Hello,

We are a two-person firm that takes aerial photographs of houses and building sites. We need one camera hexacopter, with a guard around its propellers. It is a single aircraft, and we have no plans for more.

It has to carry our mirrorless camera with its zoom lens and hood. The camera weighs 0.5 kg and is 111 mm wide, 58 mm high and 111 mm from screen to hood tip. The lens is 56 mm across, and there is a 1/4-20 tripod socket underneath. We frame from a live picture on the ground and release the shutter by radio.

The camera must look anywhere from straight down to 25° above level. It must hold the horizon while the aircraft leans up to 25° to either side and rocks at 80°/s. Turning the whole aircraft to pan is fine. No more than a tenth of the rotors' shake in hover may reach the camera. With the aircraft standing on level ground, the lens must not touch the ground, wherever it points.

We need eight minutes in the air with a fifth of the charge left. Take-off mass must stay below 4.5 kg. To fit our van's shelf, it may be at most 1.2 m across and 0.5 m high, ready to fly.

We often work close to walls and trees. A brush of 20 N against the guard should leave no lasting damage, and a harder knock must not push the guard into the propellers. Landings can be rough, so allow for 5 g on both sides of the landing gear. We fly only in dry weather, often in strong sun.

We do our own repairs, so a bent arm must be replaceable with hand tools. The pilot must be able to tell the tail from the nose at a glance.

Kind regards

# The design

**What has to lift, and for how long**

Eight minutes with a fifth of the charge left, inside 1.2 m, settles the rotors. I budget 3.45 kg by groups. Counting every clamp, bolt and spacer brings it nearer 4 kg, so I size for 4 kg.

An 11 x 5 inch propeller should lift about 15 N at 8,100 rpm, or 90 N for all six. That is 2.3 times the weight. Hover then needs about 5,300 rpm and 0.12 N m each: 0.12 × 555 rad/s × 6 = 400 W at the shafts, or about 500 W from the battery at 80% efficiency. A 14.8 V, 5.8 Ah pack holds 86 Wh, and 0.8 × 86 / 500 gives 8.2 minutes.

Ten-inch propellers would need about a tenth more power and give 7.5 minutes. Thirteen-inch ones would need the motors at about 380 mm radius, which puts the guard just past the 1.2 m limit. So I stay at 11 inches, with the motors at 330 mm radius and 51 mm between neighbouring tips.

The motors are bought outrunners, rated 0.15 N m against the 0.12 of hover. Each takes 21 A at full power from a 30 A controller. Together they draw 126 A, which the main plug carries for 30 seconds (it is rated 150 A for that time, 120 A continuously).

**Arms that can be changed**

A frame routed in one piece from 2 mm sheet is tempting for a single aircraft. But an arm 36 mm wide has a second moment of only 24 mm⁴, and one bent arm scraps the lot. A 20 x 0.6 mm tube in 6063-T6 has 1,720 mm⁴. At full thrust the moment at the hub clamp is 15 N × 257 mm = 3,860 N mm, which gives 22 MPa and lifts the motor by 0.7 mm.

Each tube sits in split acetal clamps between two hub plates of 2 mm phenolic laminate. The same clamp half serves at hub, motor and guard, 72 in all. A screw tip in a hole at each end of the arm sets the motor's radius and keeps it upright. To change an arm, I cut its ties, free any cord or tape on it, take off its motor and guard strip, back out the peg and slacken the clamps. For the two side arms I untie the landing gear first, because its rails cover two of the clamp bolts.

**A guard that gives**

Six separate rings would take nearly 6 m of rod and several posts each. One hoop around all six rotors takes four lapped 3 mm carbon rods and one post per arm.

Each post is the end of a 10 x 2 mm strip of 5052-H32. The strip stands on edge along the arm, is folded flat, then bent up. A push of 24 N at the hoop acts 52.5 mm above the knee: 1,260 N mm on 6.5 mm³ is 194 MPa, about yield. A harder knock folds the post at the knee, and by my layout its top swings past about 5 mm short of the blade tips.

The two rear strips are painted red, the rear of the hoop is wound in red tape, and a lamp sits on a bar between the rear arms.

**Turning the camera**

For roll, a pin behind the camera is the simple answer. But the camera's rear corner sweeps 44 mm from the tilt axis, so the pin must stand further back than that, with the whole camera hanging off one side of it. I use two concentric arches instead. The inner one rolls on four acetal rollers in the outer one, and the camera hangs in the middle of the rollers' span. Tilt runs on two stub axles in 684 ball bearings.

A servo straight on each axis would be fast but coarse. Its 12-bit encoder steps 0.088°, and its 0.9 N m is a stall figure. I gear both with module 1.5 acetal wheels:

- **Roll:** 17 to 116 teeth gives 5.8 N m peak, about 1.9 N m rated, and 98°/s. With 0.75 kg moving, 20 mm out of balance at 5 g, the need is 0.7 N m.
- **Tilt:** 17 to 46 teeth gives 2.3 N m peak, 0.8 N m rated, and 246°/s. With 0.6 kg, 10 mm out of balance at 5 g, the need is 0.29 N m.

Roll through its full range turns the pinion more than once, so the servos are multi-turn. Lugs on the inner arch meet the outer rollers at 32°, while the teeth are still in mesh. The attitude sensor sits on the camera's cradle, so gear play lies inside the control loop.

**Keeping the shake out**

The gimbal weighs about 1 kg and hangs on four hollow silicone balls of 4 N/mm. That gives 20 Hz against 88 Hz in hover, so about 5.5% gets through. Balls of 10 N/mm would give 32 Hz and pass 15%, which fails. Two headed posts stop the stretch 2.5 mm below rest, which is reached at about 5 g, and hold the gimbal if a ball tears.

The gimbal and landing gear together are lashed to the airframe by cord, through foam-sleeved rails. That adds a second soft layer.

**Standing on the ground**

The hood tip reaches 82 mm ahead of the tilt axis. With that axis 93 mm up, the hood would clear hard ground by only about 5 mm at the worst roll, and grass would touch it. So the legs are 50 mm longer than that takes, and the tilt axis stands 142 mm up. The roll axis is then 157 mm up, and the hood reaches at most 106 mm below it, however far it swings. That leaves 51 mm.

The legs are 10 mm square tube, bent near the top to pass the outer arch. At 5 g each skid takes about 98 N at 160 mm from the middle, and the rails hold the cross tube at 70 mm. That is 98 × 90 = 8,820 N mm, or 90 MPa in the tube, about half of yield.

**How it is made**

With one aircraft to build, nothing justifies a mould. Plates, arches and clamps are routed. Tubes are sawn and drilled, and the legs bent. Strips, cheeks and saddles are laser-cut. Round parts are turned and gear teeth hobbed. Motors, servos, dampers and electronics are bought.

**Wiring and assembly**

A distribution board between the hub plates feeds six arm plugs and supplies 6 V for the gimbal and 5 V for the flight controller. It lifts out through the 70 mm opening in the top plate. The video transmitter hangs under the cross deck. The shutter trigger's lead hangs in a free loop to the lens, so that tilt and roll don't pull it.

The hub goes together first, on its standing bolts. Then come motors, top deck and guard. The landing gear and gimbal are built as a separate unit and lashed on. Camera, battery and propellers go on last.

**Check against the brief**

- **Across, 1.2 m:** met, about 1,066 mm over the hoop's ties.
- **Height, 0.5 m:** met, 481 mm to the top of the satellite receiver.
- **Mass, 4.5 kg:** met by estimate, at about 4 kg. It is over my own 3.45 kg budget because of the many clamps and bolts.
- **Eight minutes:** 8.2 calculated. That is thin, and to be tested.
- **Aim:** missed in wind, and the view upward is not clear. With the aircraft level, the camera turns from straight down to 30° up. Straight down is the end of the travel, so when wind pitches the nose up, the camera falls short of it. When wind pitches the nose down by more than 5°, the camera falls short of 25° up. The tilt servo must be programmed to go further at both ends, just enough to make up for the steepest pitch that flights in wind show. Whether hood, tray and leads clear the outer arch and its rollers that far round, at full roll too, must be checked before release. Looking up, the guard and propellers come into the picture. At 25° the hoop crosses the middle of it, being 251 mm above the tilt axis and 530 mm ahead, so I have to ask the buyers whether such pictures are of use to them. At 18 mm the guard also shows at the top of a level picture, once the nose drops a few degrees or the aircraft leans over, well before 25°. When the aircraft leans 25° and the camera looks straight down, the lower skid comes into the picture too: it lies about 25° off the middle, and the lens at 18 mm sees 33° to each side. For such wind the zoom must be set longer before take-off, or the picture cropped; whether that suits the buyers is still to be asked. Tilt has no hard stop, only the servo's programmed travel.
- **Horizon:** 30° each way is programmed, so the angle is met. 98°/s is a no-load figure, so following at 80°/s is to be tested.
- **Shake, a tenth:** 5.5% calculated, to be tested.
- **Lens off the ground:** met on level ground, by at least 51 mm wherever it points. Grass longer than that will touch it. In a hard landing the dampers alone give up to 2.5 mm and the legs flex as well, so the camera should be turned level before touching down.
- **Guard, 20 N:** 24 N calculated at a post. Pushes between posts, and the fold, are to be tested.
- **5 g landing on both skids:** the cross tube holds by calculation, at half of yield. The rest of the path, above all the lashed foam, is to be tested. A landing on one skid has less margin: 5 g on it alone gives 180 MPa, about yield.
- **Camera fit:** met, 114 mm between the heads of the stub axles for 111 mm, with a slotted hole for the tripod screw.
- **Live picture and shutter:** provided, range to be tested.
- **Dry weather, strong sun:** dry use is met, heat is to be tested. Gears and rollers are open, so rain and blown sand are out. The rollers have 0.3 mm of end float for growth in the sun.
- **Arm repair:** met, with hex keys, a spanner and side cutters, plus fresh ties and tape. The side arms take longer, as the landing gear has to be untied and lashed on again.
- **Tail marking:** red strips, tape and lamp, to be tested at distance.

The flight supply has no fuse, because a blown one would drop the aircraft. The controller watches the voltage, warns and lands instead.

**Still open**

The model that follows doesn't have these yet:

- **The buyers' answer on upward pictures, and on zooming or cropping in wind:** holds up its release.
- **More tilt at both ends:** the check that there is room for it holds up release. The servo setting itself can follow.

design.py (build123d, millimetres) builds the pieces and their assembly, and ends with product, the parts list, where each made piece names the folder of its shop programs. Its other words: bodies: what moves as one, the first standing still; joins: how the copies of a body hold; joints: a tree, each at 0 in the pose drawn; stops: copies that meet at the end of a range; couples: gears, screws, belts and cables; cables: drawn only; order: each copy with the way it comes from, and how far; show: about six seconds of the product at work; yearly: how many are made in a year; spec: the ratings, loads, sizes and flows of such a product; drives: what moves each axis; tools: tool points with their payload; balances: it walks, flies, swims or balances. Part 1 of 3:

FILE: design.py
"""Camera hexacopter with guard hoop. The camera looks to -x; the red arms point aft."""

from collections import defaultdict
from contextlib import contextmanager
from math import acos, asin, atan2, cos, degrees, hypot, pi, radians, sin, sqrt, tan

from build123d import *


# Fasteners and sheet
M3, M3_CLEAR, WASHER_T, NUT_H = 3, 3.2, 0.5, 2.4
PLATE = 2
STRIP = 1.5  # aluminium sheet of the undercarriage
CORNER = 2  # inside corners of routed plates
EDGE_BREAK = 0.3  # brushed onto the cut edges of the long strips, by which the craft is handled
TIE_W, TIE_T, TIE_TAIL = 2.5, 1, 20
TAPE = 0.3

# Arms and their clamps
ARM_ANGLES = (30, 90, 150, 210, 270, 330)
RED_ARMS = (30, 330)
ARM_D, ARM_WALL, ARM_Z = 20, 0.6, 299
ARM_START, ARM_END = 37, 349
HUB_PEG_R, PEG_HOLE = 57, 3.1  # a screw's tip in a hole at each end of an arm sets the motor's radius and keeps it upright
CLAMP_W, CLAMP_H, CLAMP_T, CLAMP_GAP, CLAMP_BOLT = 34, 13, 6, 0.4, 13.5
DECK_LOW, DECK_HIGH = ARM_Z - CLAMP_H - PLATE, ARM_Z + CLAMP_H + PLATE  # outer faces of hub and motor mounts

# Hub
HUB_CLAMPS = (44, 70)
HUB_R, HUB_WEB_R, HUB_LOBE_W, HUB_RAIL_LOBE_W = 77, 60, 36, 59
HUB_EYE_D, HUB_WINDOW_D, HUB_WINDOW_R, HUB_WINDOWS = 40, 16, 67, (60, 120, 240, 300)
HUB_OPENING_D, HATCH, HATCH_LEG_W, HATCH_SCREW_R = 70, (46, 36), 9, 42  # the board lifts out through the top plate with its unplugged tails
PRESS_NUT_D, PRESS_NUT_HOLE, PRESS_NUT_H = 5.6, 4.2, 1.5  # broaching nut M3 for laminates
RELIEF_R, RELIEF_W, RELIEF_DROP = 52, 11.2, 5.6  # the tie that takes the pull of the battery leads
BOARD_D, BOARD_T, BOARD_LIFT = 68, 1.6, 4
BOARD_HOLES = [(28 * cos(radians(a)), 28 * sin(radians(a))) for a in (30, 150, 210, 330)]
BOARD_PAD_R, BOARD_PAD_T, BOARD_PAD_HOLE = 28.5, 3.2, 2.15  # pad pairs of the speed controllers, between the arms
BOARD_FEED_ANGLE, BOARD_FEED_R, BOARD_FEED_T, BOARD_FEED_HOLE = 240, 13, 6, 4.4  # battery pads
BOARD_PLUGS = {"roll": (19, 6), "tilt": (19, -6), "signal": (0, 25), "controller": (11, -15), "video": (-19, 3)}
BOARD_Z = DECK_LOW + PLATE + BOARD_LIFT

# Motors and propellers
MOTOR_R, MOTOR_CLAMP = 330, 15.5
MOTOR_PLATE_L, MOTOR_EYE_D, MOUNT_WINDOW, MOUNT_WINDOW_Y = 40, 9, (22, 8), 9
MOTOR_D, MOTOR_BASE_H, MOTOR_CAN, MOTOR_H = 35, 9, (9.5, 28), 34
MOTOR_HOLES = [(s / 2 * cos(radians(a)), s / 2 * sin(radians(a))) for s, a in ((25, 45), (19, 135), (25, 225), (19, 315))]  # 19 x 25 motor base
MOTOR_SHAFT, MOTOR_TUBE_D, MOTOR_TUBE_BORE, MOTOR_TUBE_H, MOTOR_LEAD_Z = 4, 11, 7.5, 27, 4.5
STATOR_D, STATOR_Z, STATOR_H, AIR_GAP, MAGNET_T = 28, 12, 14, 0.3, 2
ADAPTER_D, ADAPTER_H, STUD_D, STUD_L = 19, 6, 5, 24
PROP_PITCH, PROP_HUB_D, PROP_HUB_H = 127, 15, 7  # 11 x 5 inch
PROP_ROWS = ((5, 9, 5.5), (16, 15, 5.5), (32, 24, 5), (52, 28, 4.2), (75, 27, 3.4), (98, 23, 2.6), (118, 17, 1.9), (133, 11, 1.3), (139.5, 4, 0.8))  # radius, chord, thickness
PROP_ROOT_ANGLE = 27
PROP_HEADINGS = {30: 55, 90: -15, 150: 53, 210: -15, 270: 45, 330: -15}
CLOCKWISE = (90, 210, 330)
ESC, ESC_R = (44, 22, 10), 164
LEAD_TIE_R, PHASE_TIES, LEAD_BUNDLE = 124, (208, 298), (8, 2.8)
BEARING_ID, BEARING_OD, BEARING_W, BEARING_RACE = 4, 9, 4, (5.6, 5.9)  # 684 ball bearing
BEARING_SEAT_D, JOURNAL_D = BEARING_OD - 0.01, BEARING_ID + 0.005  # N7 and m5

# Guard
GUARD_CLAMPS, GUARD_SPACER = (226, 284), 5
EXT_START, EXT_W, EXT_T = 217, 10, 2
EXT_FOLD_R, EXT_FOLD_L, EXT_TAB, EXT_KNEE_R = 2, 16, 12, 5
EXT_WEB_END, EXT_TAPER, EXT_NECK = 506, 30, 8
EXT_Z, EXT_OFFSET = ARM_Z - CLAMP_BOLT, CLAMP_H + GUARD_SPACER + EXT_T / 2
HOOP_R, HOOP_Z, ROD_D = 530, 344, 3
ROD_STARTS, ROD_SPAN, ROD_LAP, ROD_RAMP = (19, 109, 199, 289), 108, 18, 8
WRAP_T, LAP_TAPE_SPAN, RED_TAPE_SPAN, RED_START = 0.6, 2.2, 8.2, -24  # spans and start in degrees round the hoop
POST_R, POST_TOP, POST_CAP_L = HOOP_R - ROD_D / 2, 369, 16
EXT_KNEE = POST_R - EXT_T - EXT_KNEE_R
HOOP_CENTRE_R = hypot(POST_R, EXT_OFFSET + EXT_W / 2) + ROD_D / 2  # the rods bear on the posts' edges
POST_HOLE_D, POST_HOLES = 3, (HOOP_Z - 4, HOOP_Z + 7)
LAMP_X, LAMP_BAR_W, LAMP_TAB, LAMP_TAPE_R, LAMP_TAPE_W, LAMP = 227, 9, 28, 246, 14, (20, 24, 8)
LAMP_TIES = (-7, 7)

# On top of the hub
DECK_POST, DECK_POST_AT, DECK_EAR = 25, (23, 69), 5
BATTERY, PAD_T = (48, 124, 40), 1
STRAP_W, STRAP_T, STRAP_Y = 20, 1.5, 36
CONTROLLER, CONTROLLER_PAD_T = (45.5, 32.5, 18.5), 2
CONTROLLER_Z = DECK_HIGH + PLATE + CONTROLLER_PAD_T
RECEIVER, RECEIVER_X = (24, 34, 12), 62
SWITCH, SWITCH_AT = (12, 12, 7), (-49, 28)
MAST_X, MAST_D, MAST_L = -62, 4, 86
FOOT_D, FOOT_T, FOOT_BOSS_D, FOOT_H, FOOT_BORE, FOOT_BOLT, FOOT_SCREW_Z = 24, 3, 11, 37, 16, 9, 30
CAP_D, CAP_T, CAP_BOSS_D, CAP_H, CAP_BORE = 24, 1.5, 7, 10, 7
MAST_SEAT_D, MAST_FLAT, MAST_FLAT_L, THUMB_SCREW_L = 4.1, 0.6, 6, 8  # the flat keeps the compass's heading
MAST_FLAT_Z = FOOT_SCREW_Z - FOOT_H + FOOT_BORE
PUCK_D, PUCK_H = 46, 8
POWER_PLUG, POWER_POLES, POWER_LEAD_D = (42, 20, 10), 10, 5.5  # a mated EC5 pair on 10 AWG silicone wire
VIDEO_PLUG, ARM_PLUG, GIMBAL_PLUG, BALANCE_PLUG = (22, 13, 8), (20, 10, 5), (24, 16, 5), (8, 15, 4)

# Rails
RAIL_Y, RAIL_D, RAIL_WALL, FOAM_D = 70, 12, 0.8, 20
RAIL_PITCH = FOAM_D - 1  # the lashings squeeze the foam
BOX, BOX_WALL, BOX_L = 15, 1.4, 64
CRUSH_SPACER, CRUSH_HOLE, KEY_HOLE = 12, 6.1, 6.5  # each rail screw bears on a spacer inside the box, and a key reaches the hub's bolts through it
UPPER_RAIL_Z = DECK_LOW - BOX / 2
LOWER_RAIL_Z = UPPER_RAIL_Z - RAIL_PITCH
UPPER_RAIL_L, LOWER_RAIL_L = 180, 294
RAIL_PLUG_D, RAIL_PLUG_T, RAIL_PLUG_STEM_D, RAIL_PLUG_STEM = 18, 3, 10.2, 8
GIMBAL_X = 4  # the undercarriage's rails and the gimbal sit this far aft
SADDLE_BOLTS = (-22, 0, 22)
UPPER_BOLTS, LOWER_BOLTS = (-24, 24), [x - GIMBAL_X for x in SADDLE_BOLTS]
FOAM_TAPE_W, UPPER_TAPES, LOWER_TAPES = 15, (-59, 59), (-137, -97, -42, 42, 97, 137)
LASHING_X, CORD_D, LASHING_BITE = 76, 3.5, 0.3
CORD_HOLE = 4  # one turn of each lashing is threaded through both rails
UPPER_CORDS, LOWER_CORDS = (-LASHING_X, LASHING_X), (-LASHING_X - GIMBAL_X, LASHING_X - GIMBAL_X)
HITCHED_ARMS, HITCH_R = (30, 150, 210, 330), LASHING_X / cos(radians(ARM_ANGLES[0]))

# Undercarriage
CROSS_DECK_Z = LOWER_RAIL_Z - BOX / 2 - PLATE
SHELF_X, SHELF_W = (-62, 35), 102
DECK_WINDOW, DECK_WINDOW_X = (26, 84), -4
STABILISER, STABILISER_X = (22, 32, 9), 23
VIDEO, VIDEO_TIES = (26, 64, 13), (-20, 0, 20)
TUBE, TUBE_WALL = 10, 1
CROSS_Z, CROSS_L, CROSS_BOLTS = CROSS_DECK_Z - TUBE / 2, 176, (62, 83)
GUSSET_T, GUSSET_EDGE = 2, 6
SADDLE_T, SADDLE_L, SADDLE_WEB, SADDLE_BELLY, SADDLE_PLAY = 6, 52, 8, (36, 22), 0.2
GROUND_Z = -49.1  # leaves the hood 51 above the ground at its lowest swing; the finished craft is lifted by as much, to stand at 0
SKID_Y, SKID_Z, SKID_L = 160.1, GROUND_Z + 6.8, 300
SKID_CAP_L, SKID_CAP_T, SKID_TAPES, SKID_TAPE_W = 25, 0.8, (-66, 66), 24
LEG_LEAN, LEG_BEND, LEG_BEND_R, LEG_LOW, LEG_HIGH = 10.5, 17.5, 45, 255, 53
LEG_FOOT_HOLE, LEG_BRACE_HOLE, LEG_TOP_HOLES, LEG_TAPE_Z = 15, 54, (17, 45), 240
BRACE_W, BRACE_SPREAD = 9, 38
BRACE_PITCH = hypot(BRACE_SPREAD, LEG_BRACE_HOLE + TUBE / 2)

# Gimbal: outer arch
ROLL_Z, TILT_Z, TILT_POSE = 108, 93, 35
ARCH_R, ARCH_IN_R, ARCH_TOP, ARCH_DROP, ARCH_GAP, ARCH_SHOULDER_R = 122, 96, 123, 22, 35, 40
ARCH_RUNG_R, ARCH_RUNGS = 117, (44, 61, 70, 87, 98)
ARCH_SLOT_R, ARCH_SLOT_W, ARCH_SLOTS = 107, 8, ((31, 56), (66, 94))
ARCH_WINDOW, ARCH_WINDOW_AT, ARCH_CHORD = (20, 13), (32, 104), 84
LOBE_BASE_R, LOBE_SPREAD, LOBE_TIP_R, LOBE_ROUND = 100, 15, 60, 5.5
RUNG_D = 5
BLOCK, BLOCK_Y, BLOCK_SCREW_X, TAP_DEPTH = 10, 27, 6, 7
TOP_PLATE, TOP_EYE_D = (70, 102), 34
# Four hollow balls of 4 N/mm sag 0.6 under the gimbal's 1 kg: 20 Hz, against the rotors' 88 Hz in hover
DAMPER_X, DAMPER_Y, DAMPER_D, DAMPER_WALL, DAMPER_NECK_D, DAMPER_BORE, DAMPER_LIP_D, DAMPER_LIP = 27, 42, 16, 1.2, 8, 5, 10.5, 1.5
DAMPER_POST_Y, DAMPER_POST_D, DAMPER_POST_HOLE, DAMPER_POST_HEAD, DAMPER_TRAVEL = 20, 6, 9, (12, 1.5), 2.5  # the heads hang clear of the arches and their crown screws
DAMPER_Z = ROLL_Z + ARCH_TOP + PLATE
DAMPER_H = CROSS_DECK_Z - DAMPER_Z  # under load
DAMPER_POST_H = DAMPER_H + PLATE + DAMPER_TRAVEL

# Gimbal: roll frame, gears and servos
RING_R, RING_IN_R, RING_DROP, RING_GAP = 89, 75, 30, 25
RING_RUNG_R, RING_RUNGS, RING_SLOT_W, RING_SLOTS = 82, (47, 60, 73), 4, ((7, 23), (79, 88))
ROLLER_ANGLE, ROLLER_D, ROLLER_FLANGE_D, ROLLER_WAIST_D, ROLLER_BORE, ROLLER_TREAD = 36, 10, 13, 8, 5.1, 3
ROLLER_AXLE_L, ROLLER_AXLE_CHAMFER = ARCH_GAP - 2 * WASHER_T, 0.2  # between two steel washers
ROLLER_FLOAT, RING_PLAY = 0.3, 0.6  # room for the acetal's growth, and for the thickness of the rings' sheet
ROLLER_L, ROLLER_SPAN = ROLLER_AXLE_L - ROLLER_FLOAT, RING_GAP + 2 * PLATE + RING_PLAY
ROLLER_HOLE_D = 3.6  # the axles shift in these holes, to set the rollers against the rings
ROLLER_RADII = (RING_IN_R - ROLLER_D / 2, RING_R + ROLLER_D / 2)
ROLL_STOP, LUG_H, LUG_SPAN = 32, 7, 5  # a lug on each side of the rings meets an outer roller
LUG_ANGLE = ROLLER_ANGLE + ROLL_STOP + degrees(asin(ROLLER_D / 2 / ROLLER_RADII[1]))
MODULE, PRESSURE_ANGLE, BACKLASH = 1.5, 20, 0.05
PINION_TEETH, WHEEL_TEETH, SECTOR_TEETH = 17, 46, 116
PINION_T, PINION_BORE, PINION_SEAT, PINION_MOUTH = 5, 5.35, 3.3, 6.3  # broached for the servo's spline
SPLINE_TEETH, SPLINE_ROOT_D, SPLINE_PLAY = 25, 5.3, 0.02  # standard 25-tooth servo spline
SECTOR_T, SECTOR_IN_R, SECTOR_PITCHES, SECTOR_BOLT_R, SECTOR_BOLTS = 8, 76.5, 12, 80.5, (-30, 0, 30)
WHEEL_T, WHEEL_SPACER, WHEEL_BORE, WHEEL_BOLT_R, WHEEL_WINDOW_R, WHEEL_WINDOW_D = 4, 2, 6.1, 16, 23.5, 11
ROLL_CENTRES = MODULE * (SECTOR_TEETH + PINION_TEETH) / 2
TILT_CENTRES, TILT_SERVO_ANGLE = MODULE * (WHEEL_TEETH + PINION_TEETH) / 2, 30
SERVO_L, SERVO_W, SERVO_UP, SERVO_DOWN, SERVO_AXIS = 40.4, 20, 10, 26.7, 10.1  # standard servo case
SERVO_EARS, SERVO_EAR_T, SERVO_COLLAR_D, SERVO_COLLAR_H, SPLINE_D, SPLINE_H = 54.5, 2.5, 13, 1.6, 5.9, 3.8
SERVO_MID = SERVO_AXIS - SERVO_L / 2
SERVO_HOLES = [(SERVO_MID + x * 49.5 / 2, y * 5) for x in (-1, 1) for y in (-1, 1)]
TILT_SPACER, ROLL_SPACER, SERVO_PLAY, SERVO_RIM = 5, 10, 0.5, 4
SPLINE_TOP = SERVO_UP + SERVO_COLLAR_H + SPLINE_H
TILT_SERVO_AT = (TILT_CENTRES * cos(radians(TILT_SERVO_ANGLE)), TILT_CENTRES * sin(radians(TILT_SERVO_ANGLE)))
PIVOT_H, PIVOT_T, PIVOT_EYE_D, PIVOT_SIDE_HOLE, PIVOT_FACE_HOLE = 24, 10, 7.5, (8, 6), 8.5

# Gimbal: cradle and camera, about the tilt axis with the lens level
CHEEK_T, CHEEK_Y, CHEEK_R, CHEEK_DROP, CHEEK_X, CHEEK_BOLTS = 6, 58, 9, 26, (-16, 28), (0, 22)
AXLE_D, AXLE_PRESS, AXLE_HEAD_D, AXLE_HEAD_T, AXLE_NECK_D, AXLE_JOURNAL_L = 6, 0.02, 8, 1, 5.2, 4.5
TRAY_L, TRAY_X, TRAY_SLOT_W, TRAY_SLOT_X, TRAY_SLOTS = 130, (-16, 30), 5, (-8, 4, 17), ((-50, -30), (-2, 20), (28, 50))
TRIPOD_AT, TRIPOD_D, TRIPOD_SLOT = (17, -16), 6.35, (15, 9)  # 1/4-20 tripod socket; the camera shifts in the slot to balance
CAMERA, CAMERA_X, LENS_Y, LENS_Z, LENS_D = (24, 111, 58), 5, -16, 3.5, 56  # a NEX-5 body
LENS_RINGS, HOOD_TIP = (18, 27, 46, 56), 82
MOUNT_D, MOUNT_LUG = 44, 1.5  # the lens's bayonet
CAMERA_PAD = (22, 44)
LEVEL, LEVEL_AT = (8, 14, 6), ((26, 8), (10, 55))
SENSOR, SENSOR_AT = (16, 12, 5), (12, -18)  # on the near cheek
TRIGGER_CASE, TRIGGER_BANDS, LENS_BAND_AT, LENS_BAND_W, BAND_T = (9, 7, 4), (48, 53), 23.5, 6, 0.8

BASE = (Align.CENTER, Align.CENTER, Align.MIN)
SIDES = (-1, 1)


# Outlines that several pieces share

def polar(radius, angle):
    return radius * cos(radians(angle)), radius * sin(radians(angle))


def from_crown(radius, angle):
    """A point on an arch, so many degrees from its top."""
    return polar(radius, 90 - angle)


def turned(point, angle):
    return polar(hypot(*point), degrees(atan2(point[1], point[0])) + angle)


def hub_bolts():
    return [turned((r, s * CLAMP_BOLT), a) for a in ARM_ANGLES for r in HUB_CLAMPS for s in SIDES]


def feed_pad(side):
    return turned((BOARD_FEED_R, side * BOARD_FEED_T), BOARD_FEED_ANGLE)


def motor_pad(angle, side):
    return turned((BOARD_PAD_R, side * BOARD_PAD_T), angle - 30)


def hatch_screws():
    return [polar(HATCH_SCREW_R, a) for a in HUB_WINDOWS]


def mount_bolts():
    return [(x * MOTOR_CLAMP, y * CLAMP_BOLT) for x in SIDES for y in SIDES]


def deck_posts():
    return [(x * DECK_POST_AT[0], y * DECK_POST_AT[1]) for x in SIDES for y in SIDES]


def hub_pegs():
    return [polar(HUB_PEG_R, a) for a in ARM_ANGLES]


def rail_screws():
    return [(x, s * RAIL_Y) for x in UPPER_BOLTS for s in SIDES]


def damper_posts():
    return [(s * DAMPER_X, s * DAMPER_POST_Y) for s in SIDES]


def damper_places():
    return [(x * DAMPER_X, y * DAMPER_Y) for x in SIDES for y in SIDES]


def block_screws():
    return [(x * BLOCK_SCREW_X, y * BLOCK_Y) for x in SIDES for y in SIDES]


def arch_rungs():
    return [from_crown(ARCH_RUNG_R, s * a) for s in SIDES for a in ARCH_RUNGS]


def roller_places():
    return [from_crown(r, s * ROLLER_ANGLE) for r in ROLLER_RADII for s in SIDES]


def crown_screws():
    return [(s * BLOCK_Y, ARCH_TOP - BLOCK / 2) for s in SIDES]


def ring_rungs():
    return [from_crown(RING_RUNG_R, s * a) for s in SIDES for a in RING_RUNGS]


def pivot_screws():
    return [(s * (RING_IN_R + PIVOT_SIDE_HOLE[1]), TILT_Z - ROLL_Z + v * PIVOT_SIDE_HOLE[0]) for s in SIDES for v in SIDES]


def sector_bolts():
    return [from_crown(SECTOR_BOLT_R, a) for a in SECTOR_BOLTS]


def wheel_screws():
    return [polar(WHEEL_BOLT_R, a) for a in (-60, -120)]


def tray_screws():
    return [(x, s * (CHEEK_Y + CHEEK_T / 2)) for x in CHEEK_BOLTS for s in SIDES]


def leg_point(up, inward=0):
    """(y, z) of a point on the upper part of the far leg, measured from its knee."""
    lean, top = radians(LEG_LEAN), radians(LEG_LEAN + LEG_BEND)
    knee = TUBE / 2 + LEG_LOW
    return (SKID_Y - knee * sin(lean) - up * sin(top) - inward * cos(top), SKID_Z + knee * cos(lean) + up * cos(top) - inward * sin(top))


def gusset_holes():
    return [(y, 0) for y in CROSS_BOLTS] + [(y, z - CROSS_Z) for y, z in map(leg_point, LEG_TOP_HOLES)]


def tip_diameter(teeth):
    return MODULE * (teeth + 2)


def tooth_gaps(teeth, numbers):
    """Involute gaps of a spur gear that has a tooth on +x."""
    pitch, alpha = MODULE * teeth / 2, radians(PRESSURE_ANGLE)
    base, root, past = pitch * cos(alpha), pitch - 1.25 * MODULE, pitch + 1.2 * MODULE
    involute = lambda a: tan(a) - a
    half = lambda r: degrees((pi * MODULE + 2 * BACKLASH) / (4 * pitch) - involute(alpha) + involute(acos(min(base / r, 1))))
    start = max(base, root + 0.2 * MODULE)
    radii = [start + (past - start) * (k / 5) ** 1.5 for k in range(6)]
    with BuildSketch() as gap:
        with BuildLine():
            for s in SIDES:
                Spline([polar(r, s * half(r)) for r in radii])
                Polyline(polar(start, s * half(start)), *([polar(root + 0.2 * MODULE, s * half(start))] if base > root + 0.3 * MODULE else []), polar(root, s * half(start) * 0.55))
            Line(polar(root, -half(start) * 0.55), polar(root, half(start) * 0.55))
            Line(polar(past, -half(past)), polar(past, half(past)))
        make_face()
    return Sketch([gap.face().rotate(Axis.Z, (k + 0.5) * 360 / teeth) for k in numbers])


def spline_outline(play=0):
    return [polar(((SPLINE_ROOT_D if k % 2 else SPLINE_D) + play) / 2, k * 180 / SPLINE_TEETH) for k in range(2 * SPLINE_TEETH)]


def band(inside, thickness):
    """The section of a tie, strap or tape that is drawn tight round a convex outline."""
    with BuildSketch() as ring:
        add(inside)
        offset(amount=thickness)
        add(inside, mode=Mode.SUBTRACT)
    return ring.sketch


def tube_with_load(width, height, r=ARM_D / 2):
    """The outline round an arm, or another tube, and a block that lies on it."""
    corner = (width / 2, r + (0 if width > r else height))
    touch = degrees(atan2(corner[1], corner[0]) - acos(r / hypot(*corner)))
    right = [polar(r, touch), corner, (width / 2, r + height)][:3 if width > r else 2]
    with BuildSketch() as outline:
        with BuildLine():
            Polyline(*right, *[(-x, y) for x, y in reversed(right)])
            ThreePointArc(polar(r, 180 - touch), (0, -r), polar(r, touch))
        make_face()
    return outline.sketch


def cut_edges(part, thickness):
    """Where the rim of a flat or bent strip meets its broad faces."""
    broad = part.faces().filter_by(lambda face: face.area > 0.6 * thickness * face.outer_wire().length)
    edges = [edge for face in broad for edge in face.outer_wire().edges()]
    return [edge for edge in edges if edges.count(edge) == 1]


def plain_tube(outside, inside, length):
    with BuildPart() as tube:
        Cylinder(outside / 2, length, align=BASE)
        Cylinder(inside / 2, length, align=BASE, mode=Mode.SUBTRACT)
    return tube.part


def square_tube(side, wall, length, up_holes=(), side_holes=()):
    """Square tube along x, about its middle, with cross holes along z and along y."""
    with BuildPart() as tube:
        Box(length, side, side)
        Box(length, side - 2 * wall, side - 2 * wall, mode=Mode.SUBTRACT)
        for places, turn in ((up_holes, (0, 0, 0)), (side_holes, (90, 0, 0))):
            for x in places:
                with Locations((x, 0, 0)):
                    Cylinder(M3_CLEAR / 2, side, rotation=turn, mode=Mode.SUBTRACT)
    return tube.part


# Airframe

def make_arm():
    """Its peg holes look down, along -x."""
    with BuildPart() as arm:
        add(plain_tube(ARM_D, ARM_D - 2 * ARM_WALL, ARM_END - ARM_START))
        with Locations(*[Plane((-ARM_D / 2, 0, r - ARM_START), z_dir=(-1, 0, 0)) for r in (HUB_PEG_R, MOTOR_R)]):
            Hole(PEG_HOLE / 2, ARM_D / 4)
    return arm.part


def make_clamp_half():
    """Two halves stay apart on the arm, so that their through bolts squeeze it."""
    with BuildPart() as clamp:
        with BuildSketch() as outline:
            with Locations((0, (CLAMP_H + CLAMP_GAP) / 2)):
                Rectangle(CLAMP_W, CLAMP_H - CLAMP_GAP)
            fillet(outline.vertices().group_by(Axis.Y)[-1], 0.5)
            Circle(ARM_D / 2, mode=Mode.SUBTRACT)
        extrude(amount=CLAMP_T / 2, both=True)
        with Locations(*[(s * CLAMP_BOLT, 0, 0) for s in SIDES]):
            Cylinder(M3_CLEAR / 2, 2 * CLAMP_H, rotation=(90, 0, 0), mode=Mode.SUBTRACT)
    return clamp.part


def make_hub_bottom_plate():
    with BuildPart() as plate:
        with BuildSketch() as outline:
            Circle(HUB_WEB_R)
            with PolarLocations(HUB_R / 2, len(ARM_ANGLES), ARM_ANGLES[0]):
                Rectangle(HUB_R, HUB_LOBE_W)
            Rectangle(HUB_RAIL_LOBE_W, 2 * HUB_R)
            fillet(outline.vertices().filter_by(lambda v: abs(hypot(v.X, v.Y) - HUB_WEB_R) < 0.01 and abs(v.Y) > 1), 3)
            fillet(outline.vertices().filter_by(lambda v: hypot(v.X, v.Y) > HUB_R), 3)
            Circle(HUB_EYE_D / 2, mode=Mode.SUBTRACT)
            with Locations(*hub_bolts()):
                Circle(M3_CLEAR / 2, mode=Mode.SUBTRACT)
            with Locations(*BOARD_HOLES, *hub_pegs(), *rail_screws()):
                Circle(PRESS_NUT_HOLE / 2, mode=Mode.SUBTRACT)
        extrude(amount=PLATE)
    return plate.part


def make_hub_top_plate():
    with BuildPart() as plate:
        with BuildSketch() as outline:
            RegularPolygon(HUB_R, len(ARM_ANGLES), major_radius=False)
            fillet(outline.vertices(), HUB_R / 2)
            Circle(HUB_OPENING_D / 2, mode=Mode.SUBTRACT)
            with Locations(*[polar(HUB_WINDOW_R, a) for a in HUB_WINDOWS]):
                Circle(HUB_WINDOW_D / 2, mode=Mode.SUBTRACT)
            with Locations(*hatch_screws()):
                Circle(PRESS_NUT_HOLE / 2, mode=Mode.SUBTRACT)
            with Locations(*hub_bolts(), *deck_posts(), *[(MAST_X, s * FOOT_BOLT) for s in SIDES], *[turned((RELIEF_R, s * (RELIEF_W + TIE_T) / 2), BOARD_FEED_ANGLE) for s in SIDES]):
                Circle(M3_CLEAR / 2, mode=Mode.SUBTRACT)
        extrude(amount=PLATE)
    return plate.part


def make_hatch():
    """Carries the flight controller across the hub's opening; leads and air pass between its legs."""
    with BuildPart() as hatch:
        with BuildSketch() as outline:
            Rectangle(*HATCH)
            for angle in HUB_WINDOWS[:2]:
                SlotCenterToCenter(2 * HATCH_SCREW_R, HATCH_LEG_W, rotation=angle)
            fillet(outline.vertices().filter_by(lambda v: abs(abs(v.Y) - HATCH[1] / 2) < 0.01), CORNER)
            with Locations(*hatch_screws()):
                Circle(M3_CLEAR / 2, mode=Mode.SUBTRACT)
        extrude(amount=PLATE)
    return hatch.part


def make_distribution_board():
    with BuildPart() as board:
        with BuildSketch():
            Circle(BOARD_D / 2)
            with Locations(*BOARD_HOLES):
                Circle(M3_CLEAR / 2, mode=Mode.SUBTRACT)
            with Locations(*map(feed_pad, SIDES)):
                Circle(BOARD_FEED_HOLE / 2, mode=Mode.SUBTRACT)
            with Locations(*[motor_pad(a, s) for a in ARM_ANGLES for s in SIDES]):
                Circle(BOARD_PAD_HOLE / 2, mode=Mode.SUBTRACT)
        extrude(amount=BOARD_T)
    return board.part


def make_motor_plate():
    with BuildPart() as plate:
        with BuildSketch():
            RectangleRounded(MOTOR_PLATE_L, CLAMP_W, 3)
            Circle(MOTOR_EYE_D / 2, mode=Mode.SUBTRACT)
            with Locations(*mount_bolts(), *MOTOR_HOLES):
                Circle(M3_CLEAR / 2, mode=Mode.SUBTRACT)
        extrude(amount=PLATE)
    return plate.part


def make_mount_plate():
    with BuildPart() as plate:
        with BuildSketch():
            RectangleRounded(MOTOR_PLATE_L, CLAMP_W, 3)
            with Locations(*[(0, s * MOUNT_WINDOW_Y) for s in SIDES]):
                RectangleRounded(*MOUNT_WINDOW, 3, mode=Mode.SUBTRACT)
            Circle(PRESS_NUT_HOLE / 2, mode=Mode.SUBTRACT)
            with Locations(*mount_bolts()):
                Circle(M3_CLEAR / 2, mode=Mode.SUBTRACT)
        extrude(amount=PLATE)
    return plate.part


def make_battery_deck():
    with BuildPart() as deck:
        with BuildSketch() as outline:
            x, ear, y = BATTERY[0] / 2, DECK_POST_AT[0] + DECK_EAR, DECK_POST_AT[1]
            right = [(ear, -y - DECK_EAR), (ear, DECK_EAR - y), (x, 3 * DECK_EAR - y), (x, y - 3 * DECK_EAR), (ear, y - DECK_EAR), (ear, y + DECK_EAR)]
            Polygon(*right, *[(-u, -v) for u, v in right], align=None)
            fillet(outline.vertices(), 4)
            with Locations((0, -STRAP_Y), (0, 0), (0, STRAP_Y)):
                Circle(x - 10, mode=Mode.SUBTRACT)
            with Locations(*deck_posts()):
                Circle(M3_CLEAR / 2, mode=Mode.SUBTRACT)
        extrude(amount=PLATE)
    return deck.part


def pad(length, width, thickness):
    with BuildPart() as sheet:
        with BuildSketch():
            RectangleRounded(length, width, 3)
        extrude(amount=thickness)
    return sheet.part


def make_battery_pad():
    return pad(BATTERY[0] - 4, BATTERY[1] - 8, PAD_T)


def make_controller_pad():
    return pad(CONTROLLER[0] - 3.5, CONTROLLER[1] - 2.5, CONTROLLER_PAD_T)


def make_mast_foot():
    with BuildPart() as foot:
        Cylinder(FOOT_D / 2, FOOT_T, align=BASE)
        Cylinder(FOOT_BOSS_D / 2, FOOT_H, align=BASE)
        chamfer(foot.edges().group_by(Axis.Z)[-1], 0.5)
        with Locations((0, 0, FOOT_H)):
            CounterSinkHole(MAST_SEAT_D / 2, MAST_SEAT_D / 2 + 0.3, FOOT_BORE, 90)
        with Locations(*[(0, s * FOOT_BOLT, 0) for s in SIDES]):
            Cylinder(M3_CLEAR / 2, FOOT_T, align=BASE, mode=Mode.SUBTRACT)
        with Locations((0, 0, FOOT_SCREW_Z)):
            Cylinder(M3 / 2, FOOT_BOSS_D / 2, rotation=(90, 0, 0), align=BASE, mode=Mode.SUBTRACT)
    return foot.part


def make_mast():
    with BuildPart() as mast:
        Cylinder(MAST_D / 2, MAST_L, align=BASE)
        with Locations((0, MAST_FLAT - MAST_D / 2, MAST_FLAT_Z)):
            Box(MAST_D, MAST_D, MAST_FLAT_L, align=(Align.CENTER, Align.MAX, Align.CENTER), mode=Mode.SUBTRACT)
    return mast.part


def make_mast_cap():
    """Stands on the face that carries the puck."""
    with BuildPart() as cap:
        Cylinder(CAP_D / 2, CAP_T, align=BASE)
        Cylinder(CAP_BOSS_D / 2, CAP_H, align=BASE)
        chamfer(cap.edges().group_by(Axis.Z)[-1], 0.5)
        with Locations((0, 0, CAP_H)):
            CounterSinkHole(MAST_SEAT_D / 2, MAST_SEAT_D / 2 + 0.3, CAP_BORE, 90)
    return cap.part


# Guard

def extension_web():
    """The part that stands on edge: x out along the arm, y up from the bolts."""
    start, low, high = EXT_START, -EXT_W / 2, EXT_W / 2
    fold = EXT_WEB_END - EXT_FOLD_L
    with BuildSketch() as web:
        Polygon((start, low), (fold - EXT_TAPER, low), (EXT_WEB_END, high - EXT_NECK), (EXT_WEB_END, high - EXT_T), (fold - EXT_T, high - EXT_T), (fold - 2 * EXT_T, high), (start, high), align=None)
        fillet(web.vertices().group_by(Axis.X)[0], 2)
        with Locations(*[(r, 0) for r in GUARD_CLAMPS]):
            Circle(M3_CLEAR / 2, mode=Mode.SUBTRACT)
    return web.sketch


def extension_flat(knee):
    """The part that lies flat, as far as x = knee: y is measured from the web's middle plane."""
    root, half, clear = EXT_T / 2 + EXT_FOLD_R, EXT_W / 2, EXT_WEB_END + EXT_T
    with BuildSketch() as flat:
        Polygon((EXT_WEB_END - EXT_FOLD_L, root), (clear, root), (clear + half, -half), (knee, -half), (knee, half), (EXT_KNEE - 1, half),
                (clear + EXT_T, root + EXT_TAB), (EXT_WEB_END - EXT_FOLD_L, root + EXT_TAB), align=None)
    return flat.sketch


def make_extension():
    """One strip: on edge along the arm, flat at its end, and bent up into the post. The flat is wider than the post,
    which springs back from 24 N; a harder knock folds it at its knee, where its top swings 5 short of the blade tips."""
    fold_z = EXT_W / 2 - EXT_T
    flat_z, knee = fold_z + EXT_FOLD_R, EXT_KNEE
    knee_z = flat_z + EXT_T + EXT_KNEE_R
    with BuildPart() as strip:
        with BuildSketch(Plane.XZ.offset(-EXT_T / 2)):
            add(extension_web())
        extrude(amount=EXT_T, dir=(0, -1, 0))
        with BuildSketch(Plane.YZ.offset(EXT_WEB_END - EXT_FOLD_L)):
            with Locations((EXT_T / 2 + EXT_FOLD_R, fold_z)):
                Circle(EXT_FOLD_R + EXT_T)
                Circle(EXT_FOLD_R, mode=Mode.SUBTRACT)
                Rectangle(EXT_W, EXT_W, align=(Align.MAX, Align.MIN), mode=Mode.INTERSECT)
        extrude(amount=EXT_FOLD_L)
        with BuildSketch(Plane.XY.offset(flat_z)):
            add(extension_flat(knee))
        extrude(amount=EXT_T, dir=(0, 0, 1))
        with BuildSketch(Plane.XZ):
            with Locations((knee, knee_z)):
                Circle(EXT_KNEE_R + EXT_T)
                Circle(EXT_KNEE_R, mode=Mode.SUBTRACT)
                Rectangle(EXT_W, EXT_W, align=(Align.MIN, Align.MAX), mode=Mode.INTERSECT)
        extrude(amount=EXT_W / 2, both=True)
        with BuildSketch(Plane.YZ.offset(POST_R - EXT_T)) as post:
            with Locations((0, knee_z)):
                Rectangle(EXT_W, POST_TOP - EXT_Z - knee_z, align=(Align.CENTER, Align.MIN))
            fillet(post.vertices().group_by(Axis.Y)[-1], 2)
            with Locations(*[(0, z - EXT_Z) for z in POST_HOLES]):
                Circle(POST_HOLE_D / 2, mode=Mode.SUBTRACT)
        extrude(amount=EXT_T)
        reliefs = (EXT_WEB_END - EXT_FOLD_L - EXT_T / 2, EXT_WEB_END + EXT_T / 2)  # beside the fold, where neither brush nor finger reaches
        chamfer([edge for edge in cut_edges(strip.part, EXT_T) if all(abs(edge.center().X - x) > EDGE_BREAK for x in reliefs)], EDGE_BREAK)
    return strip.part


def lamp_bar_outline():
    """Crosses between the rear arms; its ends turn in along them."""
    corner = LAMP_X * tan(radians(ARM_ANGLES[0]))
    end = (LAMP_X - polar(LAMP_TAB, ARM_ANGLES[0])[0], corner - polar(LAMP_TAB, ARM_ANGLES[0])[1])
    with BuildSketch() as outline:
        Rectangle(LAMP_BAR_W, 2 * corner)
        for s in SIDES:
            with Locations(((end[0] - LAMP_X) / 2, s * (corner + end[1]) / 2)):
                SlotCenterToCenter(LAMP_TAB, LAMP_BAR_W, rotation=s * ARM_ANGLES[0])
    return outline.sketch


def make_lamp_bar():
    with BuildPart() as bar:
        with BuildSketch():
            add(lamp_bar_outline())
        extrude(amount=STRIP)
        chamfer(cut_edges(bar.part, STRIP), EDGE_BREAK)
    return bar.part


def along_rod(start, outside, bore=0):
    """A rod, or a sleeve on it, from so many degrees along it. The rod rides up over the next one; a sleeve stops there."""
    flat, lap = ROD_SPAN - ROD_LAP - ROD_RAMP, ROD_SPAN - ROD_LAP
    point = lambda a, z: (*polar(HOOP_CENTRE_R, a), z)
    heading = lambda a: (*polar(1, a + 90), 0)
    with BuildPart() as rod:
        with BuildLine():
            ThreePointArc(point(start, 0), point((start + flat) / 2, 0), point(flat, 0))
            Spline(point(flat, 0), point(flat + ROD_RAMP / 2, ROD_D / 2), point(lap, ROD_D), tangents=(heading(flat), heading(lap)))
            if not bore:
                ThreePointArc(point(lap, ROD_D), point(ROD_SPAN - ROD_LAP / 2, ROD_D), point(ROD_SPAN, ROD_D))
        with BuildSketch(Plane(point(start, 0), z_dir=heading(start))):
            Circle(outside / 2)
            if bore:
                Circle(bore / 2, mode=Mode.SUBTRACT)
        sweep()
    return rod.part


def make_hoop_rod():
    # A straight metre of rod, sprung round as it is tied on; it is drawn and put in already bent
    return along_rod(0, ROD_D)


def make_red_sleeve():
    return along_rod((RED_START - ROD_STARTS[-1]) % 360, ROD_D + 2 * WRAP_T, ROD_D)


def lap_wrap(span):
    with BuildSketch() as inside:
        SlotOverall(2 * ROD_D, ROD_D, rotation=90)
    with BuildPart() as wrap:
        with BuildSketch(Plane.XZ):
            with Locations((HOOP_CENTRE_R, ROD_D / 2)):
                add(band(inside.sketch, WRAP_T))
        revolve(axis=Axis.Z, revolution_arc=span)
    return wrap.part


def make_lap_tape():
    return lap_wrap(LAP_TAPE_SPAN)


def make_red_tape():
    return lap_wrap(RED_TAPE_SPAN)


def hoop_tie(rods):
    """Through both holes of a post and round the rod or the lap. x out from the post's outer face, y up from the rod."""
    low, high = POST_HOLES[0] - HOOP_Z + 0.3, POST_HOLES[1] - HOOP_Z - 0.3
    out = sqrt((HOOP_CENTRE_R + ROD_D / 2) ** 2 - EXT_OFFSET ** 2) - POST_R
    with BuildSketch() as inside:
        Polygon((-EXT_T, low), (1, low), (out, -1), (out, (rods - 1) * ROD_D + 1), (1, high), (-EXT_T, high), align=None)
    with BuildPart() as tie:
        with BuildSketch():
            add(band(inside.sketch, 0.8))
            with Locations((-EXT_T - 0.4, high - 2)):
                Rectangle(3.6, 4.5, align=(Align.MAX, Align.CENTER))
                with Locations((-2.4, 0)):
                    Rectangle(0.8, TIE_TAIL, rotation=-15, align=(Align.CENTER, Align.MAX))
        extrude(amount=1, both=True)
    return tie.part


def make_hoop_tie():
    return hoop_tie(1)


def make_lap_tie():
    return hoop_tie(2)


def make_post_cap():
    with BuildPart() as cap:
        Box(EXT_T + 1, EXT_W + 1, POST_CAP_L, align=BASE)
        fillet(cap.edges().group_by(Axis.Z)[-1], 0.5)
        Box(EXT_T, EXT_W, POST_CAP_L - 0.5, align=BASE, mode=Mode.SUBTRACT)
    return cap.part


def make_lamp_tape():
    with BuildPart() as tape:
        extrude(band(tube_with_load(LAMP_BAR_W, STRIP), WRAP_T), LAMP_TAPE_W / 2, both=True)
    return tape.part


# Rails and undercarriage

def rail(length, bolts, cords, keyholes=()):
    with BuildPart() as tube:
        Cylinder(RAIL_D / 2, length, rotation=(0, 90, 0))
        Cylinder(RAIL_D / 2 - RAIL_WALL, length, rotation=(0, 90, 0), mode=Mode.SUBTRACT)
        for spots, diameter, turn in ((bolts, CRUSH_HOLE, 0), (keyholes, KEY_HOLE, 0), (cords, CORD_HOLE, 90)):
            for x in spots:
                with Locations((x, 0, 0)):
                    Cylinder(diameter / 2, 2 * RAIL_D, rotation=(turn, 0, 0), mode=Mode.SUBTRACT)
    return tube.part


def make_upper_rail():
    return rail(UPPER_RAIL_L, UPPER_BOLTS, UPPER_CORDS, (-CLAMP_BOLT, CLAMP_BOLT))


def make_lower_rail():
    return rail(LOWER_RAIL_L, LOWER_BOLTS, LOWER_CORDS)


def make_upper_rail_box():
    with BuildPart() as box:
        add(square_tube(BOX, BOX_WALL, BOX_L, UPPER_BOLTS))
        with Locations(*[Plane((x, 0, -BOX / 2), z_dir=(0, 0, -1)) for x in UPPER_BOLTS]):
            Hole(CRUSH_HOLE / 2, BOX_WALL)
        with Locations(*[(s * CLAMP_BOLT, 0, 0) for s in SIDES]):
            Cylinder(KEY_HOLE / 2, BOX, mode=Mode.SUBTRACT)
    return box.part


def make_lower_rail_box():
    with BuildPart() as box:
        add(square_tube(BOX, BOX_WALL, BOX_L, LOWER_BOLTS))
        with Locations(*[(x, 0, BOX / 2) for x in LOWER_BOLTS]):
            Hole(CRUSH_HOLE / 2, BOX_WALL)
    return box.part


def cord_holes(cords):
    """From the box's end. A sleeve fits either end of its rail."""
    return sorted({abs(x) - BOX_L / 2 for x in cords})


def foam_sleeve(rail_length, cords):
    with BuildPart() as sleeve:
        add(plain_tube(FOAM_D, RAIL_D, (rail_length - BOX_L) / 2))
        with Locations(*[(0, 0, z) for z in cord_holes(cords)]):
            Cylinder(CORD_HOLE / 2, 2 * FOAM_D, rotation=(0, 90, 0), mode=Mode.SUBTRACT)
    return sleeve.part


def make_short_foam_sleeve():
    return foam_sleeve(UPPER_RAIL_L, UPPER_CORDS)


def make_long_foam_sleeve():
    return foam_sleeve(LOWER_RAIL_L, LOWER_CORDS)


def make_foam_tape():
    return plain_tube(FOAM_D + 2 * TAPE, FOAM_D, FOAM_TAPE_W)


def make_rail_plug():
    """Stands on its outer face."""
    with BuildPart() as plug:
        Cylinder(RAIL_PLUG_D / 2, RAIL_PLUG_T, align=BASE)
        Cylinder(RAIL_PLUG_STEM_D / 2, RAIL_PLUG_T + RAIL_PLUG_STEM, align=BASE)
        chamfer(plug.edges().group_by(Axis.Z)[-1], 0.8)
    return plug.part


def make_lashing():
    """Two turns of cord and their knot: one round an upper and a lower sleeve, one through both rails. y is up, z along the rails."""
    bight, span, beside = FOAM_D + CORD_D - 2 * LASHING_BITE, FOAM_D + CORD_D + 1, 0.8 * CORD_D
    with BuildSketch(Plane.XY.offset(beside)) as round_them:
        SlotCenterToCenter(RAIL_PITCH, bight, rotation=90)
    with BuildSketch() as through_them:
        RectangleRounded(span, RAIL_PITCH, (span - FOAM_D) / 2)
    with BuildPart() as cord:
        for course, start in ((round_them, (bight / 2, beside)), (through_them, (span / 2, 0))):
            with BuildSketch(Plane.XZ):
                with Locations(start):
                    Circle(CORD_D / 2)
            sweep(path=course.sketch.wire())
        with Locations((bight / 2 + 1.5, 0, beside / 2)):
            Sphere(1.3 * CORD_D)
    return cord.part


def make_arm_hitch():
    with BuildPart() as hitch:
        Torus((ARM_D + CORD_D) / 2, CORD_D / 2)
    return hitch.part


def make_cord_knot():
    with BuildPart() as knot:
        Torus(0.85 * CORD_D, 0.6 * CORD_D)
    return knot.part


def make_cross_deck():
    with BuildPart() as deck:
        with BuildSketch() as outline:
            Rectangle(BOX_L, 2 * RAIL_Y + BOX)
            with Locations((sum(SHELF_X) / 2, 0)):
                Rectangle(SHELF_X[1] - SHELF_X[0], SHELF_W)
            fillet(outline.vertices().filter_by(lambda v: v.X < 0 or abs(v.Y) > SHELF_W / 2), 3)
            with Locations((DECK_WINDOW_X, 0)):
                RectangleRounded(*DECK_WINDOW, 4, mode=Mode.SUBTRACT)
            with Locations(*[(SHELF_X[0] + VIDEO[0] + 2, y) for y in VIDEO_TIES]):
                SlotOverall(8, 4, rotation=90, mode=Mode.SUBTRACT)
            with Locations(*damper_places()):
                Circle(DAMPER_NECK_D / 2, mode=Mode.SUBTRACT)
            with Locations(*damper_posts(), *[(x, s * RAIL_Y) for x in LOWER_BOLTS for s in SIDES]):
                Circle(M3_CLEAR / 2, mode=Mode.SUBTRACT)
        extrude(amount=PLATE)
    return deck.part


def make_cross_tube():
    return square_tube(TUBE, TUBE_WALL, CROSS_L, (-RAIL_Y, RAIL_Y), [s * y for s in SIDES for y in CROSS_BOLTS])


def make_gusset():
    """As deep as the cross tube inside the saddle, and twice that at the outer bolt, where the leg's moment peaks."""
    edge, low, high = TUBE / 2 - SADDLE_PLAY, LEG_TOP_HOLES[0] - GUSSET_EDGE, LEG_TOP_HOLES[1] + GUSSET_EDGE
    inner, past_box, past_saddle = CROSS_BOLTS[0] - GUSSET_EDGE, RAIL_Y + BOX / 2 + 2, RAIL_Y + SADDLE_T / 2 + 1.5
    on_leg = [leg_point(high, TUBE / 2), leg_point(high, -TUBE / 2), leg_point(low, -TUBE / 2), leg_point(low, TUBE / 2)]
    with BuildPart() as gusset:
        with BuildSketch() as outline:
            Polygon(*reversed([(inner, -edge), (inner, edge), (past_box, edge), *[(y, z - CROSS_Z) for y, z in on_leg], (past_saddle, -edge)]), align=None)
            fillet(outline.vertices(), 2)
            with Locations(*gusset_holes()):
                Circle(M3_CLEAR / 2, mode=Mode.SUBTRACT)
        extrude(amount=GUSSET_T)
    return gusset.part


def saddle_outline():
    """x aft, y up from the deck's underside."""
    right = [(SADDLE_BELLY[1] / 2, -TUBE - SADDLE_WEB), (SADDLE_BELLY[0] / 2, -SADDLE_WEB), (SADDLE_L / 2, -SADDLE_WEB), (SADDLE_L / 2, 0)]
    with BuildSketch() as outline:
        Polygon(*right, *[(-x, y) for x, y in reversed(right)], align=None)
        fillet(outline.vertices().filter_by(lambda v: v.Y < 0), 2)
        Rectangle(TUBE + 2 * GUSSET_T + SADDLE_PLAY, TUBE, align=(Align.CENTER, Align.MAX), mode=Mode.SUBTRACT)
    return outline.sketch


def make_saddle():
    """Closes round the cross tube and its gussets, and takes a leg's fore-and-aft moment into the rail box by screws 44 apart."""
    with BuildPart() as saddle:
        extrude(saddle_outline(), SADDLE_T, dir=(0, 0, 1))
        with Locations(*[Plane((x, 0, SADDLE_T / 2), z_dir=(0, 1, 0)) for x in SADDLE_BOLTS]):
            Hole(M3 / 2)
    return saddle.part


def leg_top_hole(up):
    """In the leg's own frame: z up its lower part, x inward."""
    return up * sin(radians(LEG_BEND)), 0, LEG_LOW + up * cos(radians(LEG_BEND))

def make_leg():
    with BuildPart() as leg:
        with BuildLine():
            FilletPolyline((0, 0, 0), (0, 0, LEG_LOW), leg_top_hole(LEG_HIGH), radius=LEG_BEND_R)
        with BuildSketch():
            Rectangle(TUBE, TUBE)
            Rectangle(TUBE - 2 * TUBE_WALL, TUBE - 2 * TUBE_WALL, mode=Mode.SUBTRACT)
        sweep()
        with Locations((0, 0, LEG_FOOT_HOLE), (0, 0, LEG_BRACE_HOLE)):
            Cylinder(M3_CLEAR / 2, 2 * TUBE, rotation=(0, 90, 0), mode=Mode.SUBTRACT)
        with Locations(*map(leg_top_hole, LEG_TOP_HOLES)):
            Cylinder(M3_CLEAR / 2, 2 * TUBE, rotation=(90, 0, 0), mode=Mode.SUBTRACT)
    return leg.part


def make_skid():
    return square_tube(TUBE, TUBE_WALL, SKID_L, (-BRACE_SPREAD, 0, BRACE_SPREAD))


def link(pitch):
    with BuildPart() as strip:
        with BuildSketch():
            with Locations((pitch / 2, 0)):
                SlotCenterToCenter(pitch, BRACE_W)
            with Locations((0, 0), (pitch, 0)):
                Circle(M3_CLEAR / 2, mode=Mode.SUBTRACT)
        extrude(amount=STRIP)
    return strip.part


def make_brace():
    return link(BRACE_PITCH)


def make_foot_plate():
    return link(LEG_FOOT_HOLE + TUBE / 2)


def square_sleeve(length, wall, end=0):
    with BuildPart() as sleeve:
        with BuildSketch():
            RectangleRounded(TUBE + 2 * wall, TUBE + 2 * wall, wall / 4)
        extrude(amount=length)
        Box(TUBE, TUBE, length - end, align=BASE, mode=Mode.SUBTRACT)
    return sleeve.part


def make_skid_cap():
    return square_sleeve(SKID_CAP_L, SKID_CAP_T, 1)


def make_skid_tape():
    return square_sleeve(SKID_TAPE_W, TAPE)


def make_leg_tape():
    return square_sleeve(8, 1.2)


# Gimbal

def make_damper_post():
    """Hangs from the deck, clear of the gimbal's plate; its head ends the dampers' stretch, and holds the gimbal if one tears."""
    with BuildPart() as post:
        Cylinder(DAMPER_POST_HEAD[0] / 2, DAMPER_POST_HEAD[1], align=(Align.CENTER, Align.CENTER, Align.MAX))
        Cylinder(DAMPER_POST_D / 2, DAMPER_POST_H, align=BASE)
        chamfer(post.edges().group_by(Axis.Z)[-1], 0.3)
        with Locations((0, 0, DAMPER_POST_H)):
            Hole(M3 / 2, TAP_DEPTH)
    return post.part


def make_damper():
    """A hollow ball with a grooved neck at each end, which is popped into a plate. z is up from the gimbal's plate."""
    bore, neck, lip, belly = DAMPER_BORE / 2, DAMPER_NECK_D / 2, DAMPER_LIP_D / 2, DAMPER_D / 2
    end = [(lip, 1), (lip, 0), (neck, 0), (neck, -PLATE), (lip, -PLATE), (neck, -PLATE - DAMPER_LIP), (bore, -PLATE - DAMPER_LIP), (bore, DAMPER_WALL), (lip - DAMPER_WALL, DAMPER_WALL + 0.5)]
    other = [(r, DAMPER_H - z) for r, z in end]
    with BuildPart() as ball:
        with BuildSketch(Plane.XZ):
            with BuildLine():
                Polyline(*end)
                Polyline(*other)
                ThreePointArc(end[0], (belly, DAMPER_H / 2), other[0])
                ThreePointArc(end[-1], (belly - DAMPER_WALL, DAMPER_H / 2), other[-1])
            make_face()
        revolve(axis=Axis.Z)
    return ball.part


def make_gimbal_top_plate():
    with BuildPart() as plate:
        with BuildSketch():
            RectangleRounded(*TOP_PLATE, 8)
            Circle(TOP_EYE_D / 2, mode=Mode.SUBTRACT)
            with Locations(*damper_places()):
                Circle(DAMPER_NECK_D / 2, mode=Mode.SUBTRACT)
            with Locations(*damper_posts()):
                Circle(DAMPER_POST_HOLE / 2, mode=Mode.SUBTRACT)
            with Locations(*block_screws()):
                Circle(M3_CLEAR / 2, mode=Mode.SUBTRACT)
        extrude(amount=PLATE)
    return plate.part


def make_crown_block():
    with BuildPart() as block:
        Box(ARCH_GAP, BLOCK, BLOCK)
        with Locations(*[(s * BLOCK_SCREW_X, 0, 0) for s in SIDES]):
            Cylinder(M3 / 2, BLOCK, mode=Mode.SUBTRACT)
        with Locations(*block.faces().filter_by(Axis.X)):
            Hole(M3 / 2, TAP_DEPTH)
    return block.part


def arc_slot(radius, width, angles):
    with BuildSketch() as slots:
        for s in SIDES:
            with BuildLine(mode=Mode.PRIVATE) as middle:
                ThreePointArc(*[from_crown(radius, s * a) for a in (angles[0], sum(angles) / 2, angles[1])])
            SlotArc(middle.wire(), width)
    return slots.sketch


def arch_outline(chord=None):
    """About the roll axis, y up. chord: the height at which the crown is closed off below."""
    shoulder = from_crown(ARCH_R, 45)
    flat = sum(shoulder) - ARCH_TOP
    with BuildSketch() as crown:
        Polygon((0, 0), shoulder, (flat, ARCH_TOP), (-flat, ARCH_TOP), (-shoulder[0], shoulder[1]), align=None)
        fillet(crown.vertices().group_by(Axis.Y)[-1], ARCH_SHOULDER_R)
    with BuildSketch() as lobe:
        Polygon((0, LOBE_TIP_R), from_crown(LOBE_BASE_R, LOBE_SPREAD), from_crown(LOBE_BASE_R, -LOBE_SPREAD), align=None)
        fillet(lobe.vertices().sort_by(Axis.Y)[0], LOBE_ROUND)
    with BuildSketch() as opening:
        Circle(ARCH_IN_R)
        Rectangle(2 * ARCH_IN_R, 2 * ARCH_R, align=(Align.CENTER, Align.MAX))
        for s in SIDES:
            add(lobe.sketch.rotate(Axis.Z, s * ROLLER_ANGLE), mode=Mode.SUBTRACT)
        if chord:
            with Locations((0, chord)):
                Rectangle(2 * ARCH_R, ARCH_R, align=(Align.CENTER, Align.MIN), mode=Mode.SUBTRACT)
        fillet(opening.vertices().filter_by(lambda v: v.Y > 1 and hypot(v.X, v.Y) > RING_R), 5)
    with BuildSketch() as arch:
        with BuildLine():
            for s in SIDES:
                ThreePointArc(*[from_crown(ARCH_R, s * a) for a in (45, 70, 90)])
                Polyline((s * ARCH_R, 0), (s * ARCH_R, -ARCH_DROP), (0, -ARCH_DROP))
            Line((-shoulder[0], shoulder[1]), shoulder)
        make_face()
        add(crown.sketch)
        add(opening.sketch, mode=Mode.SUBTRACT)
        fillet(arch.vertices().group_by(Axis.Y)[0], 5)
        for angles in ARCH_SLOTS:
            add(arc_slot(ARCH_SLOT_R, ARCH_SLOT_W, angles), mode=Mode.SUBTRACT)
        with Locations(*arch_rungs(), *crown_screws()):
            Circle(M3_CLEAR / 2, mode=Mode.SUBTRACT)
        with Locations(*roller_places()):
            Circle(ROLLER_HOLE_D / 2, mode=Mode.SUBTRACT)
    return arch.sketch


def servo_cutout():
    """Window and ear holes of a standard servo, about its output."""
    with BuildSketch() as cutout:
        with Locations((SERVO_MID, 0)):
            RectangleRounded(SERVO_L + SERVO_PLAY, SERVO_W + SERVO_PLAY, 1.5)
        with Locations(*SERVO_HOLES):
            Circle(M3_CLEAR / 2)
    return cutout.sketch


def make_front_arch():
    with BuildPart() as arch:
        with BuildSketch():
            add(arch_outline())
            with Locations(*[(s * ARCH_WINDOW_AT[0], ARCH_WINDOW_AT[1]) for s in SIDES]):
                RectangleRounded(*ARCH_WINDOW, CORNER, mode=Mode.SUBTRACT)
        extrude(amount=PLATE)
    return arch.part


def make_rear_arch():
    with BuildPart() as arch:
        with BuildSketch():
            add(arch_outline(ARCH_CHORD))
            with Locations((0, ROLL_CENTRES)):
                add(servo_cutout(), mode=Mode.SUBTRACT)
        extrude(amount=PLATE)
    return arch.part


def make_roll_ring():
    """Its two edges are the rollers' tracks; the lugs end the roll while the pinion is still in mesh."""
    with BuildPart() as ring:
        with BuildSketch() as outline:
            Circle(RING_R)
            Circle(RING_IN_R, mode=Mode.SUBTRACT)
            Rectangle(2 * RING_R, RING_R, align=(Align.CENTER, Align.MAX), mode=Mode.SUBTRACT)
            with Locations(*[(s * (RING_R + RING_IN_R) / 2, 0) for s in SIDES]):
                Rectangle(RING_R - RING_IN_R, RING_DROP, align=(Align.CENTER, Align.MAX))
            fillet(outline.vertices().group_by(Axis.Y)[0], 3)
            for s in SIDES:
                lug = [(RING_RUNG_R, 0), (RING_R + LUG_H, 0), (RING_R + LUG_H, LUG_SPAN), (RING_RUNG_R, LUG_SPAN)]
                Polygon(*[from_crown(r, s * (LUG_ANGLE + a)) for r, a in lug[::s]][::-1], align=None)
            fillet(outline.vertices().filter_by(lambda v: v.Y > 1 and hypot(v.X, v.Y) > RING_R - 0.1), 1.5)
            for angles in RING_SLOTS:
                add(arc_slot(RING_RUNG_R, RING_SLOT_W, angles), mode=Mode.SUBTRACT)
            with Locations(*ring_rungs(), *pivot_screws(), *sector_bolts()):
                Circle(M3_CLEAR / 2, mode=Mode.SUBTRACT)
        extrude(amount=PLATE)
    return ring.part


def make_roller():
    """A spool: a tread for each ring, a flange outside it, and a waist that clears the sector."""
    with BuildPart() as roller:
        Cylinder(ROLLER_FLANGE_D / 2, ROLLER_L)
        for length, diameter in ((ROLLER_SPAN, ROLLER_D), (ROLLER_SPAN - 2 * ROLLER_TREAD, ROLLER_WAIST_D)):
            with BuildSketch():
                Circle(ROLLER_FLANGE_D)
                Circle(diameter / 2, mode=Mode.SUBTRACT)
            extrude(amount=length / 2, both=True, mode=Mode.SUBTRACT)
        Cylinder(ROLLER_BORE / 2, ROLLER_L, mode=Mode.SUBTRACT)
    return roller.part


def make_roller_axle():
    with BuildPart() as axle:
        Cylinder(RUNG_D / 2, ROLLER_AXLE_L)
        chamfer(axle.edges().filter_by(GeomType.CIRCLE), ROLLER_AXLE_CHAMFER)
        with Locations(*axle.faces().filter_by(Axis.Z)):
            Hole(M3 / 2, TAP_DEPTH)
    return axle.part


def sector_blank():
    """Ends in the middle of a gap on each side."""
    half = (SECTOR_PITCHES + 0.5) * 360 / SECTOR_TEETH
    with BuildSketch() as blank:
        Circle(tip_diameter(SECTOR_TEETH) / 2)
        Circle(SECTOR_IN_R, mode=Mode.SUBTRACT)
        Polygon((0, 0), from_crown(2 * RING_R, half), from_crown(2 * RING_R, -half), align=None, mode=Mode.INTERSECT)
        with Locations(*sector_bolts()):
            Circle(M3_CLEAR / 2, mode=Mode.SUBTRACT)
    return blank.sketch


def make_roll_sector():
    top = SECTOR_TEETH // 4
    with BuildPart() as sector:
        with BuildSketch():
            add(sector_blank())
            add(tooth_gaps(SECTOR_TEETH, range(top - SECTOR_PITCHES - 1, top + SECTOR_PITCHES + 1)), mode=Mode.SUBTRACT)
        extrude(amount=SECTOR_T)
    return sector.part


def wheel_blank():
    with BuildSketch() as blank:
        Circle(tip_diameter(WHEEL_TEETH) / 2)
        Circle(WHEEL_BORE / 2, mode=Mode.SUBTRACT)
        with PolarLocations(WHEEL_WINDOW_R, 6, 30):
            Circle(WHEEL_WINDOW_D / 2, mode=Mode.SUBTRACT)
        with Locations(*wheel_screws()):
            Circle(M3_CLEAR / 2, mode=Mode.SUBTRACT)
    return blank.sketch


def make_tilt_wheel():
    with BuildPart() as wheel:
        with BuildSketch():
            add(wheel_blank())
            add(tooth_gaps(WHEEL_TEETH, range(WHEEL_TEETH)), mode=Mode.SUBTRACT)
        extrude(amount=WHEEL_T)
    return wheel.part
